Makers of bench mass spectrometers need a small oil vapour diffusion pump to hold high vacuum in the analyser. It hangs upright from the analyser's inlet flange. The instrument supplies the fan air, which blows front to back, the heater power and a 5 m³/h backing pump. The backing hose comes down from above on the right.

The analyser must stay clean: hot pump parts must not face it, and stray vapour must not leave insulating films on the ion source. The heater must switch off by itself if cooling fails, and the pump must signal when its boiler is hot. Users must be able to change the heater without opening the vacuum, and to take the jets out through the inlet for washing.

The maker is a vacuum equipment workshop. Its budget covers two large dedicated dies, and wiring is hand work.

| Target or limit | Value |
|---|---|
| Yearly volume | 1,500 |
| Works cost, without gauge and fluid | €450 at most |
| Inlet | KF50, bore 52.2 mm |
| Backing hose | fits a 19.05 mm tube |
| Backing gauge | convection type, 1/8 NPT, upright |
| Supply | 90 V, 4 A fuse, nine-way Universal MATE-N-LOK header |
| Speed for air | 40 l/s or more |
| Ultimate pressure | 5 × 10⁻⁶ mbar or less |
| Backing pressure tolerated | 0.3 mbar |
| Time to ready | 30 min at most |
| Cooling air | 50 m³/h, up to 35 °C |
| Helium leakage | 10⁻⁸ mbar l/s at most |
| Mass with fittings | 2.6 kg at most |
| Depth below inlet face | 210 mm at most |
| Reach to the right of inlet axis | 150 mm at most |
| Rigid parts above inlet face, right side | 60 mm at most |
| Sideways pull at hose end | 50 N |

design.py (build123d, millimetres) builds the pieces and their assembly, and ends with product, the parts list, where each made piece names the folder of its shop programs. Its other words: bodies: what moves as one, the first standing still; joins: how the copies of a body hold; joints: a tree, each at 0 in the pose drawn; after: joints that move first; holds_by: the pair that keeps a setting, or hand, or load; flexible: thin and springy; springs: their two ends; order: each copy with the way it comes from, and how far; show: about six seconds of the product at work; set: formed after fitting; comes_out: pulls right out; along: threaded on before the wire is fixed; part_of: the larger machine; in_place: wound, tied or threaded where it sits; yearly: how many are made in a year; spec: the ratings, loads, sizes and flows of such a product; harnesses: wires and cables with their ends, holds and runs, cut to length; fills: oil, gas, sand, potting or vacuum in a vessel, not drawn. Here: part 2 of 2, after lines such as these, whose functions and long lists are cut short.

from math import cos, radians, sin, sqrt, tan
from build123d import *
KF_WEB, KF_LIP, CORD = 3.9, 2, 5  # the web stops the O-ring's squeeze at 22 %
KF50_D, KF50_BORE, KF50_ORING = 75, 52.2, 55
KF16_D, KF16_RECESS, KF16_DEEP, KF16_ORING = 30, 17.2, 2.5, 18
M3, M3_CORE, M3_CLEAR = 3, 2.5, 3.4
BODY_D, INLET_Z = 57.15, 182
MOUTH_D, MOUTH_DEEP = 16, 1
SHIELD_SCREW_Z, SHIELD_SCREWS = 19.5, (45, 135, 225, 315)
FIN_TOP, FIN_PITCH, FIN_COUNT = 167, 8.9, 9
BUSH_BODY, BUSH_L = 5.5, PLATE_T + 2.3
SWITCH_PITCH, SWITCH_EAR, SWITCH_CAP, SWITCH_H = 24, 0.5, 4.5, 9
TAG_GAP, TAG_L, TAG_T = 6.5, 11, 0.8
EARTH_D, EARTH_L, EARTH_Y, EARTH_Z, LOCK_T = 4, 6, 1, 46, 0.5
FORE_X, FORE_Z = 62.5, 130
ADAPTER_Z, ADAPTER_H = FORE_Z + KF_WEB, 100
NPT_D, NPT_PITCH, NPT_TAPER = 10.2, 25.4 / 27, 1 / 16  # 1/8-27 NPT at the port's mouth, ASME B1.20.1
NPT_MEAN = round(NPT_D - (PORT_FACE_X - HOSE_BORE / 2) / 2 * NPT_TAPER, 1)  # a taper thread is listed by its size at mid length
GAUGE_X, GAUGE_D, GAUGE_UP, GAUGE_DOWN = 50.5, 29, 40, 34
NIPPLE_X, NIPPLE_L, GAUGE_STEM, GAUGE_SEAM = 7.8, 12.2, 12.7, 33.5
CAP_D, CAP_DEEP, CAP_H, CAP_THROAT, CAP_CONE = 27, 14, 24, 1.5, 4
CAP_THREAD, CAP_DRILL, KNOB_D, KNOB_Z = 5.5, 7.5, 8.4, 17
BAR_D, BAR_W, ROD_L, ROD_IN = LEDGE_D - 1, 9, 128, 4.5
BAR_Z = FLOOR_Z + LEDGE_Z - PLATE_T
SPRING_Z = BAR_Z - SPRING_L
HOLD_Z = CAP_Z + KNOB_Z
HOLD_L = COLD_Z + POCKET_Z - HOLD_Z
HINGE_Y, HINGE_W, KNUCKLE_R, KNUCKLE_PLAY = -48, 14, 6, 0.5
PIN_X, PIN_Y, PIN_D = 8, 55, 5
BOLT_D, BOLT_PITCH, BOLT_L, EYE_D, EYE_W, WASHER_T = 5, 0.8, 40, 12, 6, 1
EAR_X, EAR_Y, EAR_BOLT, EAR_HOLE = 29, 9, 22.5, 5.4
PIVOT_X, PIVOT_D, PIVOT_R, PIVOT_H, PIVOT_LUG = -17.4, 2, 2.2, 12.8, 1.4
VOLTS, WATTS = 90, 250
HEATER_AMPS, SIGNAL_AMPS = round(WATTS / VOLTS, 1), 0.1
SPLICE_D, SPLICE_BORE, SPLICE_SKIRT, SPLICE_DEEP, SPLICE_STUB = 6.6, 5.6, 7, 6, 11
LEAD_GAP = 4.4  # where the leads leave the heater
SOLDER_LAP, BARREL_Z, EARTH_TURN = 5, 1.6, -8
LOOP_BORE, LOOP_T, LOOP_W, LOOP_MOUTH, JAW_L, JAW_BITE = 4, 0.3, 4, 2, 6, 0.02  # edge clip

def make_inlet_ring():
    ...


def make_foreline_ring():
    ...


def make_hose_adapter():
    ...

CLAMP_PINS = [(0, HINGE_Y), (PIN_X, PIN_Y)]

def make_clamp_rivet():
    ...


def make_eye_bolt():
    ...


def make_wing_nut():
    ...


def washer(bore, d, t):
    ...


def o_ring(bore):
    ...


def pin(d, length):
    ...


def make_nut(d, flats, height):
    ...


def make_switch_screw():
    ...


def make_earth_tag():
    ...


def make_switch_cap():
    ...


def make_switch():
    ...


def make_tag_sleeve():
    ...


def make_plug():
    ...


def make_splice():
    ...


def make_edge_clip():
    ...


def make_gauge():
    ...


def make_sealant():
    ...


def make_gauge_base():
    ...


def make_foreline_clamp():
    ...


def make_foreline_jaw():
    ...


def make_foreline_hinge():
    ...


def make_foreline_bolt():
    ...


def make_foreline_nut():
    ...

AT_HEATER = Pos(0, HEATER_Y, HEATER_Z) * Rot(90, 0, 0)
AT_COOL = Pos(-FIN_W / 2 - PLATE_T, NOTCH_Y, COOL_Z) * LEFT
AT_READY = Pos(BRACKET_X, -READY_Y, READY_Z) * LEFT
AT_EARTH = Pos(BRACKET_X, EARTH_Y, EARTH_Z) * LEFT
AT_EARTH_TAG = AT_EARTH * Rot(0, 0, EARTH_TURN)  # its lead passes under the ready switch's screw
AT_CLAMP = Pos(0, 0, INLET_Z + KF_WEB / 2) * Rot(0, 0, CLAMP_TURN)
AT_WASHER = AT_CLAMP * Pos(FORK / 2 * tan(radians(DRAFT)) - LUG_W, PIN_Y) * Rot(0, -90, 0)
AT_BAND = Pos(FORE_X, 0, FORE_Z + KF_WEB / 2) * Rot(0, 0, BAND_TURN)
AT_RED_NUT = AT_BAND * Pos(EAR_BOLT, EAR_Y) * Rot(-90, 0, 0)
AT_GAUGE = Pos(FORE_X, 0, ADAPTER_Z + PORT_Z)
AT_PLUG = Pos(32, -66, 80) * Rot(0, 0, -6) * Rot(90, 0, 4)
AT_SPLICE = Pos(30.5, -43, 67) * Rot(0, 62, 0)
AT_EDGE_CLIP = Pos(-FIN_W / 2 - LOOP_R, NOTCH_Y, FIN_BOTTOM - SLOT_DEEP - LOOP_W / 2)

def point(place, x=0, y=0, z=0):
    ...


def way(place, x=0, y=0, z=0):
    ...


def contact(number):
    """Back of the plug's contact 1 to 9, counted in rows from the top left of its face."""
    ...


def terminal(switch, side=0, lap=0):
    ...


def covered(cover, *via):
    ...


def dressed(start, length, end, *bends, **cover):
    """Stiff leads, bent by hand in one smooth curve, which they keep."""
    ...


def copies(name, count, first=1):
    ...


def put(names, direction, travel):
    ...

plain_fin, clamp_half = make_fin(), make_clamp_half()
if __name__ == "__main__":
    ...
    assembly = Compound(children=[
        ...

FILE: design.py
        AT_READY * make_switch_cap(),  # Ready switch cap-1
        AT_READY * make_switch(),  # Ready switch-1
        *[at * Pos(0, s * SWITCH_PITCH / 2, SWITCH_EAR) * make_switch_screw() for at in (AT_COOL, AT_READY) for s in (-1, 1)],  # Switch screw
        *[at * Pos(0, s * TAG_GAP / 2) * make_tag_sleeve() for at in (AT_COOL, AT_READY) for s in (-1, 1)],  # Tag sleeve
        AT_EARTH * Rot(180, 0, 0) * pin(EARTH_D, EARTH_L),  # Earth stud-1
        AT_EARTH_TAG * make_earth_tag(),  # Earth tag-1
        AT_EARTH * Pos(0, 0, TAG_T) * washer(4.3, 8, LOCK_T),  # Earth washer-1
        AT_EARTH * Pos(0, 0, TAG_T + LOCK_T) * make_nut(EARTH_D, 7, 3.2),  # Earth nut-1
        AT_PLUG * make_plug(),  # Plug-1
        AT_SPLICE * make_splice(),  # Splice-1
        AT_EDGE_CLIP * make_edge_clip(),  # Edge clip-1
        AT_CLAMP * make_inlet_ring(),  # Inlet ring-1
        AT_CLAMP * o_ring(KF50_ORING),  # Inlet O-ring-1
        *[AT_CLAMP * Rot(0, a, 0) * clamp_half for a in (0, 180)],  # Clamp half
        *[AT_CLAMP * Pos(x, y) * make_clamp_rivet() for x, y in CLAMP_PINS],  # Clamp rivet
        AT_CLAMP * Pos(PIN_X, PIN_Y) * make_eye_bolt(),  # Eye bolt-1
        AT_WASHER * washer(5.3, 10, WASHER_T),  # Clamp washer-1
        AT_WASHER * Pos(0, 0, WASHER_T) * make_wing_nut(),  # Wing nut-1
        AT_BAND * make_foreline_ring(),  # Foreline ring-1
        AT_BAND * o_ring(KF16_ORING),  # Foreline O-ring-1
        Pos(FORE_X, 0, ADAPTER_Z) * make_hose_adapter(),  # Hose adapter-1
        AT_BAND * make_foreline_clamp(),  # Foreline clamp-1
        AT_BAND * Rot(180, 0, 0) * make_foreline_jaw(),  # Foreline jaw-1
        AT_BAND * Pos(PIVOT_X, 0) * make_foreline_hinge(),  # Foreline hinge-1
        AT_BAND * Pos(EAR_BOLT, -EAR_Y) * Rot(90, 0, 0) * make_foreline_bolt(),  # Foreline bolt-1
        AT_RED_NUT * Rot(0, 0, -20) * make_foreline_nut(),  # Foreline nut-1
        AT_GAUGE * make_gauge(),  # Gauge-1
        AT_GAUGE * Pos(GAUGE_X, 0, -GAUGE_DOWN) * make_gauge_base(),  # Gauge base-1
        AT_GAUGE * make_sealant(),  # Sealant-1
    ])


def made(name, material, finish, **more):
    return {name: {"folder": name.lower().replace(" ", "_"), "material": material, "finish": finish, **more}}


def thread(male, d, pitch, start, end):
    return [{"male": male, "d": d, "pitch": pitch, "from": start, "to": end}]


STAINLESS, ALUMINIUM, COPPER = "stainless steel 304L", "aluminium 6061-T6", "copper OFHC"
COOLING = "disc thermostat, thermal cut-out, opens at 130 C, 250 V 10 A"
READY = "ceramic disc thermostat, closes at 140 C, 250 V 10 A"
GAUGE = "convection Pirani gauge tube, 1/8 NPT"
BAND = "KF16 hinged clamp, pressed stainless"
WALLS = ["Body tube-1", "Boiler floor-1", "Heater tube-1", "Inlet flange-1", "Side arm-1", "Condenser pot-1", "Condenser head-1",
         "Hose adapter-1"]
INSIDE = ["Lower chimney-1", "Upper chimney-1", "Jet cap-1", "Ejector nozzle-1", "Cross bar-1", "Tie rod-1", "Rod spring-1", "Rod washer-1",
          "Rod nut-1", "Cap spring-1", "Cold cap-1", "Retaining ring-1", "Foreline ring-1", "Inlet O-ring-1", "Foreline O-ring-1", "Gauge-1"]
FINS = ["Bottom fin-1"] + copies("Fin", FIN_COUNT - 1)
SWITCH_WIRE, EARTH_WIRE = "AWG18 PTFE 600 V", "AWG16 PTFE 600 V green-yellow"  # nickel-plated copper, for 260 C
HEATER_LEAD = "AWG16 glass white"
ABOVE, BELOW, FRONT, RIGHT, LEFTWARD = [0, 0, 1], [0, 0, -1], [0, -1, 0], [1, 0, 0], [-1, 0, 0]

product = {
    "name": "Air-cooled oil vapour diffusion pump",
    "yearly": 1500,
    "part_of": "mass spectrometer",  # which holds the heater's fuse, the fan and the backing pump
    "pieces": {
        **made("Body tube", STAINLESS, "stainless steel"),
        **made("Boiler floor", COPPER, "nickel"),
        **made("Heater tube", STAINLESS, "stainless steel"),
        **made("Inlet flange", STAINLESS, "stainless steel"),
        **made("Side arm", STAINLESS, "stainless steel"),
        **made("Condenser pot", STAINLESS, "stainless steel"),
        **made("Condenser head", STAINLESS, "stainless steel"),
        **made("Fin", "copper", "dark grey nickel"),
        **made("Bottom fin", "copper", "dark grey nickel"),
        **made("Side plate", "steel DC01", "nickel"),
        **made("Switch bracket", STAINLESS, "stainless steel"),
        **made("Shield cover", STAINLESS, "stainless steel"),
        **made("Shield cup", STAINLESS, "stainless steel"),
        **made("Lower chimney", ALUMINIUM, "aluminium"),
        **made("Ejector nozzle", ALUMINIUM, "aluminium", set=True),
        **made("Upper chimney", ALUMINIUM, "aluminium"),
        **made("Jet cap", ALUMINIUM, "aluminium", threads=thread(False, M3, 0.5, [0, 0, CAP_DEEP], [0, 0, CAP_DEEP + CAP_THREAD])),
        **made("Cross bar", STAINLESS, "stainless steel"),
        **made("Rod spring", "stainless steel 316", "stainless steel"),
        **made("Cap spring", "stainless steel 316", "stainless steel"),
        **made("Cold cap", ALUMINIUM, "aluminium"),
        **made("Inlet ring", ALUMINIUM, "aluminium"),
        **made("Foreline ring", ALUMINIUM, "aluminium"),
        **made("Hose adapter", ALUMINIUM, "aluminium"),
        **made("Clamp half", "aluminium A380", "cast aluminium"),
        "Rivet bush": {"bought": "miniature anchor rivet bush M3", "material": "stainless steel 304", "finish": "blackened steel", "set": True,
                       "threads": thread(False, M3, 0.5, [0, 0, 0], [0, 0, -BUSH_L])},
        "Shield screw": {"bought": "slotted pan head tapping screw ISO 1481 ST2.9x6.5, hardened", "finish": "stainless steel",
                         "threads": thread(True, 2.9, -1.1, [0, 0, 0], [0, 0, -6.5])},
        "Tie rod": {"bought": f"ROD M3x{ROD_L}", "finish": "stainless steel"},
        "Rod washer": {"bought": "ISO7089 M3", "finish": "stainless steel"},
        "Rod nut": {"bought": "all-metal lock nut DIN 980 M3", "material": "stainless steel 304", "finish": "stainless steel",
                    "threads": thread(False, M3, 0.5, [0, 0, 0], [0, 0, 3.7])},
        "Retaining ring": {"bought": "internal circlip 52 x 1, light series", "material": "stainless spring steel 301", "finish": "stainless steel",
                           "flexible": True},
        "Cartridge heater": {"bought": "cartridge heater 3/8 x 2 3/4 inch, 1 1/8 inch cold end, 90 V 250 W", "finish": "stainless steel", "grams": 25},
        "Set screw": {"bought": "ISO4026 M3x5", "finish": "stainless steel"},
        "Cooling switch cap": {"bought": COOLING, "finish": "aluminium", "grams": 2},
        "Cooling switch": {"bought": COOLING, "finish": "black plastic", "material": "bakelite", "grams": 3},
        "Ready switch cap": {"bought": READY, "finish": "aluminium", "grams": 2},
        "Ready switch": {"bought": READY, "finish": "dark grey ceramic", "material": "steatite", "grams": 4},
        "Switch screw": {"bought": "ISO7045 M3x4", "finish": "stainless steel"},
        "Tag sleeve": {"bought": "insulating sleeve for a solder tag", "material": "silicone", "finish": "black rubber"},
        "Earth stud": {"bought": "weld stud M4x6", "material": "stainless steel 304", "finish": "stainless steel",
                       "threads": thread(True, EARTH_D, 0.7, [0, 0, 0], [0, 0, -EARTH_L])},
        "Earth tag": {"bought": "high-temperature nickel ring terminal M4, AWG16-14", "finish": "nickel", "grams": 0.5},
        "Earth washer": {"bought": "toothed lock washer DIN 6797 M4", "finish": "stainless steel"},
        "Earth nut": {"bought": "ISO4032 M4", "finish": "stainless steel"},
        "Plug": {"bought": "Universal MATE-N-LOK plug, 9-way, 6.35 pitch, crimp sockets AWG20-14, 600 V 13 A", "finish": "#e8e2c8 plastic",
                 "material": "PA6", "grams": 9},
        "Splice": {"bought": "insulated closed-end crimp connector AWG22-14, 300 V 10 A", "finish": "grey plastic", "grams": 0.5},
        "Edge clip": {"bought": "push-on edge clip for a 4 mm cable, sheet 1 to 1.5 mm", "material": "stainless spring steel 301",
                      "finish": "blackened steel", "flexible": True},
        "Inlet O-ring": {"bought": f"ORING {KF50_ORING}x{CORD}", "material": "rubber FKM", "finish": "#1f8a5c rubber"},
        "Clamp rivet": {"bought": "truss head rivet 5 x 24", "finish": "stainless steel", "set": True},
        "Eye bolt": {"bought": "eye bolt DIN 444 LB M5x40", "material": "stainless steel 304", "finish": "stainless steel",
                     "threads": thread(True, BOLT_D, BOLT_PITCH, [-10, 0, 0], [-BOLT_L, 0, 0])},
        "Clamp washer": {"bought": "ISO7089 M5", "finish": "stainless steel"},
        "Wing nut": {"bought": "DIN315 M5", "finish": "nickel"},
        "Foreline O-ring": {"bought": f"ORING {KF16_ORING}x{CORD}", "material": "rubber FKM", "finish": "black rubber"},
        "Foreline clamp": {"bought": BAND, "material": "stainless steel 304", "finish": "chrome"},
        "Foreline jaw": {"bought": BAND, "material": "stainless steel 304", "finish": "chrome"},
        "Foreline hinge": {"bought": "hinge rivet 2 x 14", "material": "stainless steel 304", "finish": "chrome", "set": True},
        "Foreline bolt": {"bought": "cup head bolt M5x30, knurled neck", "finish": "zinc steel", "threads": thread(True, 5, 0.8, [0, 0, -10], [0, 0, -30])},
        "Foreline nut": {"bought": "plastic wing nut M5", "material": "PA6-GF30", "finish": "#b8302c plastic",
                         "threads": thread(False, 5, 0.8, [0, 0, 0], [0, 0, 9])},
        "Gauge": {"bought": GAUGE, "material": "stainless steel 304", "finish": "chrome", "grams": 70,
                  "threads": thread(True, NPT_MEAN, NPT_PITCH, [NIPPLE_X + NIPPLE_L, 0, 0], [NIPPLE_X, 0, 0])},
        "Sealant": {"bought": "vacuum epoxy thread sealant", "finish": "#c9b872 plastic", "grams": 0.3},
        "Gauge base": {"bought": GAUGE, "finish": "#173a8c plastic", "grams": 15},
    },
    "bodies": {"frame": ["Body tube-1"], "clamp": ["Clamp half-1", *copies("Clamp rivet", 2)], "jaw": ["Clamp half-2"],
               "bolt": ["Eye bolt-1"], "nut": ["Wing nut-1", "Clamp washer-1"],  # the washer is loose on the bolt
               "red nut": ["Foreline nut-1"], "foreline jaw": ["Foreline jaw-1"]},
    "joins": [
        # furnace brazed with silver-copper filler, which fills each lap of the vacuum wall
        *[[f"{name}-1", "Body tube-1", "braze"] for name in ("Boiler floor", "Heater tube", "Side arm", "Inlet flange", "Switch bracket")],
        ["Heater tube-1", "Boiler floor-1", "braze"], ["Condenser pot-1", "Side arm-1", "braze"], ["Condenser head-1", "Condenser pot-1", "braze"],
        ["Shield cover-1", "Body tube-1", "weld"],  # TIG tacks
        ["Earth stud-1", "Switch bracket-1", "weld"],
        *[[name, "Body tube-1", "braze"] for name in FINS],
        *[["Side plate-1", name, "braze"] for name in FINS[-5:]],
        *[[name, "Switch bracket-1", "stake"] for name in copies("Rivet bush", 4)],
        *[[name, "Side plate-1", "stake"] for name in copies("Rivet bush", 2, 5)],
        ["Ejector nozzle-1", "Lower chimney-1", "stake"], ["Retaining ring-1", "Inlet flange-1", "snap"],
        ["Lower chimney-1", "Boiler floor-1", "rests"],  # round the pilot, under the cap spring's load
        *[[name, "Clamp half-1", "stake"] for name in copies("Clamp rivet", 2)],
        ["Foreline hinge-1", "Foreline clamp-1", "stake"], ["Foreline bolt-1", "Foreline clamp-1", "press"],
        ["Edge clip-1", "Bottom fin-1", "clamp"],
        ["Gauge base-1", "Gauge-1", "press"],  # fixed by the gauge's maker
        ["Sealant-1", "Gauge-1", "glue"], ["Sealant-1", "Hose adapter-1", "glue"],
    ],
    "joints": [
        {"name": "aim", "type": "hinge", "on": "frame", "moves": "clamp", "at": point(AT_CLAMP), "axis": ABOVE,
         "range": [-68, 68]},  # free until it closes on the instrument's flange
        {"name": "swing", "type": "hinge", "on": "clamp", "moves": "bolt", "at": point(AT_CLAMP, PIN_X, PIN_Y), "axis": BELOW,
         "range": [0, 212], "after": {"loosen": 1440}, "holds_by": ["Clamp washer-1", "Clamp half-2"]},
        {"name": "loosen", "type": "screw", "on": "bolt", "moves": "nut", "at": point(AT_WASHER), "axis": way(AT_WASHER, z=1),
         "pitch": BOLT_PITCH, "range": [0, 7260], "comes_out": True},
        {"name": "open", "type": "hinge", "on": "clamp", "moves": "jaw", "at": point(AT_CLAMP, 0, HINGE_Y), "axis": ABOVE,
         "range": [0, 90], "after": {"loosen": 1440, "swing": 100}, "holds_by": ["Clamp washer-1", "Clamp half-2"]},
        {"name": "undo", "type": "screw", "on": "frame", "moves": "red nut", "at": point(AT_RED_NUT), "axis": way(AT_RED_NUT, z=1),
         "pitch": 0.8, "range": [0, 5580], "comes_out": True},
        {"name": "release", "type": "hinge", "on": "frame", "moves": "foreline jaw", "at": point(AT_BAND, PIVOT_X), "axis": ABOVE,
         "range": [0, 50], "after": {"undo": 5580}, "holds_by": ["Foreline nut-1", "Foreline jaw-1"]},
    ],
    "springs": [{"copy": "Rod spring-1", "from": ["frame", [0, 0, SPRING_Z]], "to": ["frame", [0, 0, BAR_Z]]},
                {"copy": "Cap spring-1", "from": ["frame", [0, 0, HOLD_Z]], "to": ["frame", [0, 0, HOLD_Z + HOLD_L]]}],
    "harnesses": [{  # a pigtail to the instrument, which fuses it at 4 A and brings the gauge's own cable
        "name": "Pump", "after": "Earth tag-1",
        "ends": {
            # one crimped lead a contact, pushed in last; the empty middle column parts the supply from the signal
            "plug": {"on": "Plug-1", "drawn": "Plug-1", "by": "Universal MATE-N-LOK 9", "at": point(AT_PLUG), "out": way(AT_PLUG, z=-1),
                     "row": way(AT_PLUG, x=1), "pins": {str(n): contact(n) for n in range(1, 10)}, "amps": 13, "mm2": [0.5, 2.1],
                     "fitted_in_place": True},
            "splice": {"on": "Splice-1", "drawn": "Splice-1", "by": "splice", "at": point(AT_SPLICE, z=SPLICE_DEEP),
                       "along": way(AT_SPLICE, z=-1), "fitted_in_place": True},
            "heater L": {"on": "Cartridge heater-1", "by": "lead", "at": point(AT_HEATER, -LEAD_GAP / 2, 0, -MOUTH_DEEP), "out": FRONT},
            "heater N": {"on": "Cartridge heater-1", "by": "lead", "at": point(AT_HEATER, LEAD_GAP / 2, 0, -MOUTH_DEEP), "out": FRONT},
            # tin-silver solder on the fins; spot welds on the boiler, where solder would soften
            "cooling in": {"on": "Cooling switch-1", "by": "solder", "at": terminal(AT_COOL, 1, SOLDER_LAP), "out": FRONT},
            "cooling out": {"on": "Cooling switch-1", "by": "solder", "at": terminal(AT_COOL, -1, SOLDER_LAP), "out": FRONT},
            "ready": {"on": "Ready switch-1", "by": "weld", "at": terminal(AT_READY), "out": FRONT, "row": ABOVE, "pitch": TAG_GAP},
            "earth": {"on": "Earth stud-1", "drawn": "Earth tag-1", "by": "ring M4", "at": point(AT_EARTH_TAG, TAG_L, 0, BARREL_Z),
                      "out": way(AT_EARTH_TAG, x=1)},
        },
        "holds": {
            "tail in": {"at": [-49, -44, 137], "along": [0.2, 0.4, -1]},
            "tail out": {"at": [-46, -36, 127], "along": [0.1, 0.5, -1]},
            "sleeve top": {"at": [-46, -26, 103], "along": [0.2, 0.3, -1]},
            "clip": {"by": "Edge clip-1", "at": point(AT_EDGE_CLIP), "along": BELOW},  # keeps the plug's movement off the solder
            "sleeve foot": {"at": [-35, -25, 79], "along": [0.4, -0.2, -1]},
            "binding": {"at": point(AT_SPLICE, z=-SPLICE_STUB), "along": way(AT_SPLICE, z=1)},  # glass cloth tape
        },
        "runs": [
            # silicone sleeves ease the live leads' bends at the tags, and guard them at the bottom fin's cut edges
            covered("sleeve", "cooling in", 23, [-51, -38, 148], [-51, -44, 145], "tail in"), ["tail in", 39, "sleeve top"],
            covered("sleeve", "cooling out", 24.5, [-51, -37, 142], [-49, -41, 136], "tail out"), ["tail out", 26.2, "sleeve top"],
            covered("sleeve", "sleeve top", 13.2, "clip", 14.5, "sleeve foot"),
            # round the boiler, clear of its wall and the shield
            dressed("sleeve foot", 81, "binding", (-33.5, -26.5, 73), (-33, -32, 62), (-28, -37.5, 53.5), (-16, -41, 52.5), (2, -43.5, 56),
                    (13, -44, 59)),
            dressed("ready", 74, "binding", (-39, -32, 61), (-35, -33.5, 55), (-27, -33, 49.5), (-14, -35.5, 49), (2, -39, 55), (13, -41.5, 59)),
            dressed("earth", 111, "plug", (-32.5, -18, 43.5), (-31.5, -28, 43.5), (-24, -39, 44.5), (-13, -45, 46), (0, -50, 52), (12, -53, 60.5),
                    (23, -55, 69), (30, -59, 77), cover="grey braid"),
            dressed("binding", 38, "plug", (25.5, -44, 65.5), (30.5, -50, 74), (32.5, -60, 79.5), cover="tape"),
            ["binding", SPLICE_STUB + SPLICE_DEEP, "splice"],
            dressed("heater L", 87, "splice", (-2.5, -58, 15.5), (-2.5, -64, 21), (-2, -65, 30), (1, -62, 41), (6, -56, 51), (13, -51, 55),
                    (22, -47, 58.5), (28, -44, 64), cover="white braid"),
            dressed("heater N", 124, "plug", (2.5, -58, 15.5), (3.5, -64, 21), (8, -64.5, 32), (18, -59, 45), (29, -47, 55), (35, -36, 67),
                    (33, -41, 79), (32, -50, 83), (32, -58, 81.5), cover="white braid"),
        ],
        "wires": [  # the splice puts the cooling switch in the heater's live lead
            ["L", "plug.4", "cooling in.1", f"{SWITCH_WIRE} red", HEATER_AMPS],
            ["L_SW", "cooling out.1", "splice.1", f"{SWITCH_WIRE} red", HEATER_AMPS],
            ["L_SW", "splice.1", "heater L.1", HEATER_LEAD, HEATER_AMPS],
            ["N", "heater N.1", "plug.1", HEATER_LEAD, HEATER_AMPS],
            ["PE", "plug.7", "earth.1", EARTH_WIRE],
            ["READY", "plug.6", "ready.2", f"{SWITCH_WIRE} grey", SIGNAL_AMPS],
            ["READY_COM", "plug.9", "ready.1", f"{SWITCH_WIRE} grey", SIGNAL_AMPS],
        ],
    }],
    "order": [
        # the body is built in a brazing jig, which holds the side arm's cope flush with the bore and the condenser upright
        {"put": ["Body tube-1"]}, put("Boiler floor-1", BELOW, 25), put("Heater tube-1", FRONT, 70), put("Shield cover-1", ABOVE, 180),
        {"group": "bracket", "steps": [{"put": ["Switch bracket-1"]}, put(copies("Rivet bush", 4), RIGHT, 20)]},
        put("@bracket", LEFTWARD, 30), put("Side arm-1", RIGHT, 30), *[put(name, ABOVE, 110) for name in FINS],
        {"group": "plate", "steps": [{"put": ["Side plate-1"]}, put(copies("Rivet bush", 2, 5), RIGHT, 10)]},
        put("@plate", LEFTWARD, 20), put("Inlet flange-1", ABOVE, 20),  # the plate is clipped flush with the top fin for the furnace
        {"group": "condenser", "steps": [{"put": ["Condenser pot-1"]}, put("Condenser head-1", ABOVE, 30)]}, put("@condenser", RIGHT, 30),
        put("Earth stud-1", LEFTWARD, 20),
        {"group": "jet stack", "steps": [
            {"put": ["Jet cap-1"]}, put("Tie rod-1", BELOW, 30), put("Upper chimney-1", BELOW, 130),
            {"group": "chimney", "steps": [{"put": ["Lower chimney-1"]}, put("Ejector nozzle-1", RIGHT, 20)]}, put("@chimney", BELOW, 80),
            *[put(f"{name}-1", BELOW, 60) for name in ("Cross bar", "Rod spring", "Rod washer", "Rod nut")]]},
        put("@jet stack", ABOVE, 190), *[put(f"{name}-1", ABOVE, 40) for name in ("Cap spring", "Cold cap", "Retaining ring")],
        put("Shield cup-1", BELOW, 40),
        *[put(f"Shield screw-{i + 1}", [cos(radians(a)), sin(radians(a)), 0], 15) for i, a in enumerate(SHIELD_SCREWS)],
        put("Cartridge heater-1", FRONT, 80), put("Set screw-1", ABOVE, 10),
        put(["Cooling switch cap-1", "Cooling switch-1"], LEFTWARD, 20), put(["Ready switch cap-1", "Ready switch-1"], LEFTWARD, 20),
        put(copies("Switch screw", 4), LEFTWARD, 20), {"put": ["Edge clip-1"], "path": [[0, JAW_L + 1, 0], [-10, 0, 0]]},
        # the harness comes with its earth tag crimped on; the tag sleeves wait on the leads until these are fast
        put(["Plug-1", "Splice-1"], FRONT, 30), *[put(f"Earth {name}-1", LEFTWARD, 20) for name in ("tag", "washer", "nut")],
        put(copies("Tag sleeve", 4), FRONT, 20),
        {"group": "inlet seal", "steps": [{"put": ["Inlet ring-1"]}, put("Inlet O-ring-1", ABOVE, 10)]}, put("@inlet seal", ABOVE, 20),
        # the inlet clamp is riveted and given its nut on the bench, then swung shut round the flanges
        {"group": "clamp", "steps": [{"put": ["Clamp half-1"]}, put("Eye bolt-1", way(AT_CLAMP, y=1), 20), put("Clamp rivet-2", ABOVE, 30)]},
        put("@clamp", way(AT_CLAMP, x=1), 50), put("Clamp half-2", way(AT_CLAMP, x=-1), 60), put("Clamp rivet-1", ABOVE, 30),
        put("Clamp washer-1", way(AT_WASHER, z=1), 25), put("Wing nut-1", way(AT_WASHER, z=1), 25),
        {"group": "foreline seal", "steps": [{"put": ["Foreline ring-1"]}, put("Foreline O-ring-1", ABOVE, 10)]}, put("@foreline seal", ABOVE, 20),
        # the sealant is brushed on the thread before the gauge is screwed in
        {"group": "adapter", "steps": [{"put": ["Hose adapter-1"]}, put(["Gauge-1", "Gauge base-1"], RIGHT, 20),
                                       {"put": ["Sealant-1"], "in_place": "poured"}]}, put("@adapter", ABOVE, 20),
        # the foreline clamp comes riveted and with its bolt, and is swung shut round the flanges
        {"put": ["Foreline clamp-1"], "path": [way(AT_BAND, y=-5), [0, -35, 0]]}, put("Foreline jaw-1", way(AT_BAND, y=1), 40),
        {"put": ["Foreline hinge-1"], "path": [[0, 0, 16], [0, 50, 0]]},
        put("Foreline bolt-1", way(AT_BAND, y=-1), 40), put("Foreline nut-1", way(AT_BAND, y=1), 30),
    ],
    "show": [{"move": {"loosen": 1440}, "seconds": 1.2}, {"move": {"swing": 100}, "seconds": 0.8}, {"move": {"open": 60}, "seconds": 1.2},
             {"move": {"open": 0}, "seconds": 1.2}, {"move": {"swing": 0}, "seconds": 0.8}, {"move": {"loosen": 0}, "seconds": 1.2}],
    "fills": [{"in": "Body tube-1", "of": "polyphenyl ether oil", "litres": 0.02}],
    "spec": {
        "mates": [["Inlet flange-1", "KF50 flange", [0, 0, INLET_Z], ABOVE], ["Condenser head-1", "KF16 flange", [FORE_X, 0, FORE_Z], ABOVE],
                  ["Hose adapter-1", "KF16 flange", [FORE_X, 0, ADAPTER_Z], BELOW], ["Inlet ring-1", "KF50 outer ring"],
                  ["Foreline ring-1", "KF16 ring"], ["Clamp half-1", "KF50 clamp", point(AT_CLAMP), ABOVE],
                  ["Foreline clamp-1", "KF16 clamp", point(AT_BAND), ABOVE],
                  ["Hose adapter-1", "tube 19.05", [FORE_X, 0, ADAPTER_Z + ADAPTER_H], ABOVE], ["Hose adapter-1", "1/8 NPT"]],
        "vacuum": WALLS, "wetted": WALLS + INSIDE,
        "meets": ["helium", "air", "polyphenyl ether"], "mbar": 1e-7, "range_c": [10, 35], "grams": 2300,
        "volts": VOLTS, "watts": WATTS, "hot": {"Cartridge heater-1": 500},
        "loads": [{"in": "Body tube-1", "bar": 1}],  # the air presses from outside
        "flows": [{"of": "gas", "in": [20, 0, INLET_Z - 2], "out": [FORE_X, 0, ADAPTER_Z + ADAPTER_H - 2]}],
    },
}
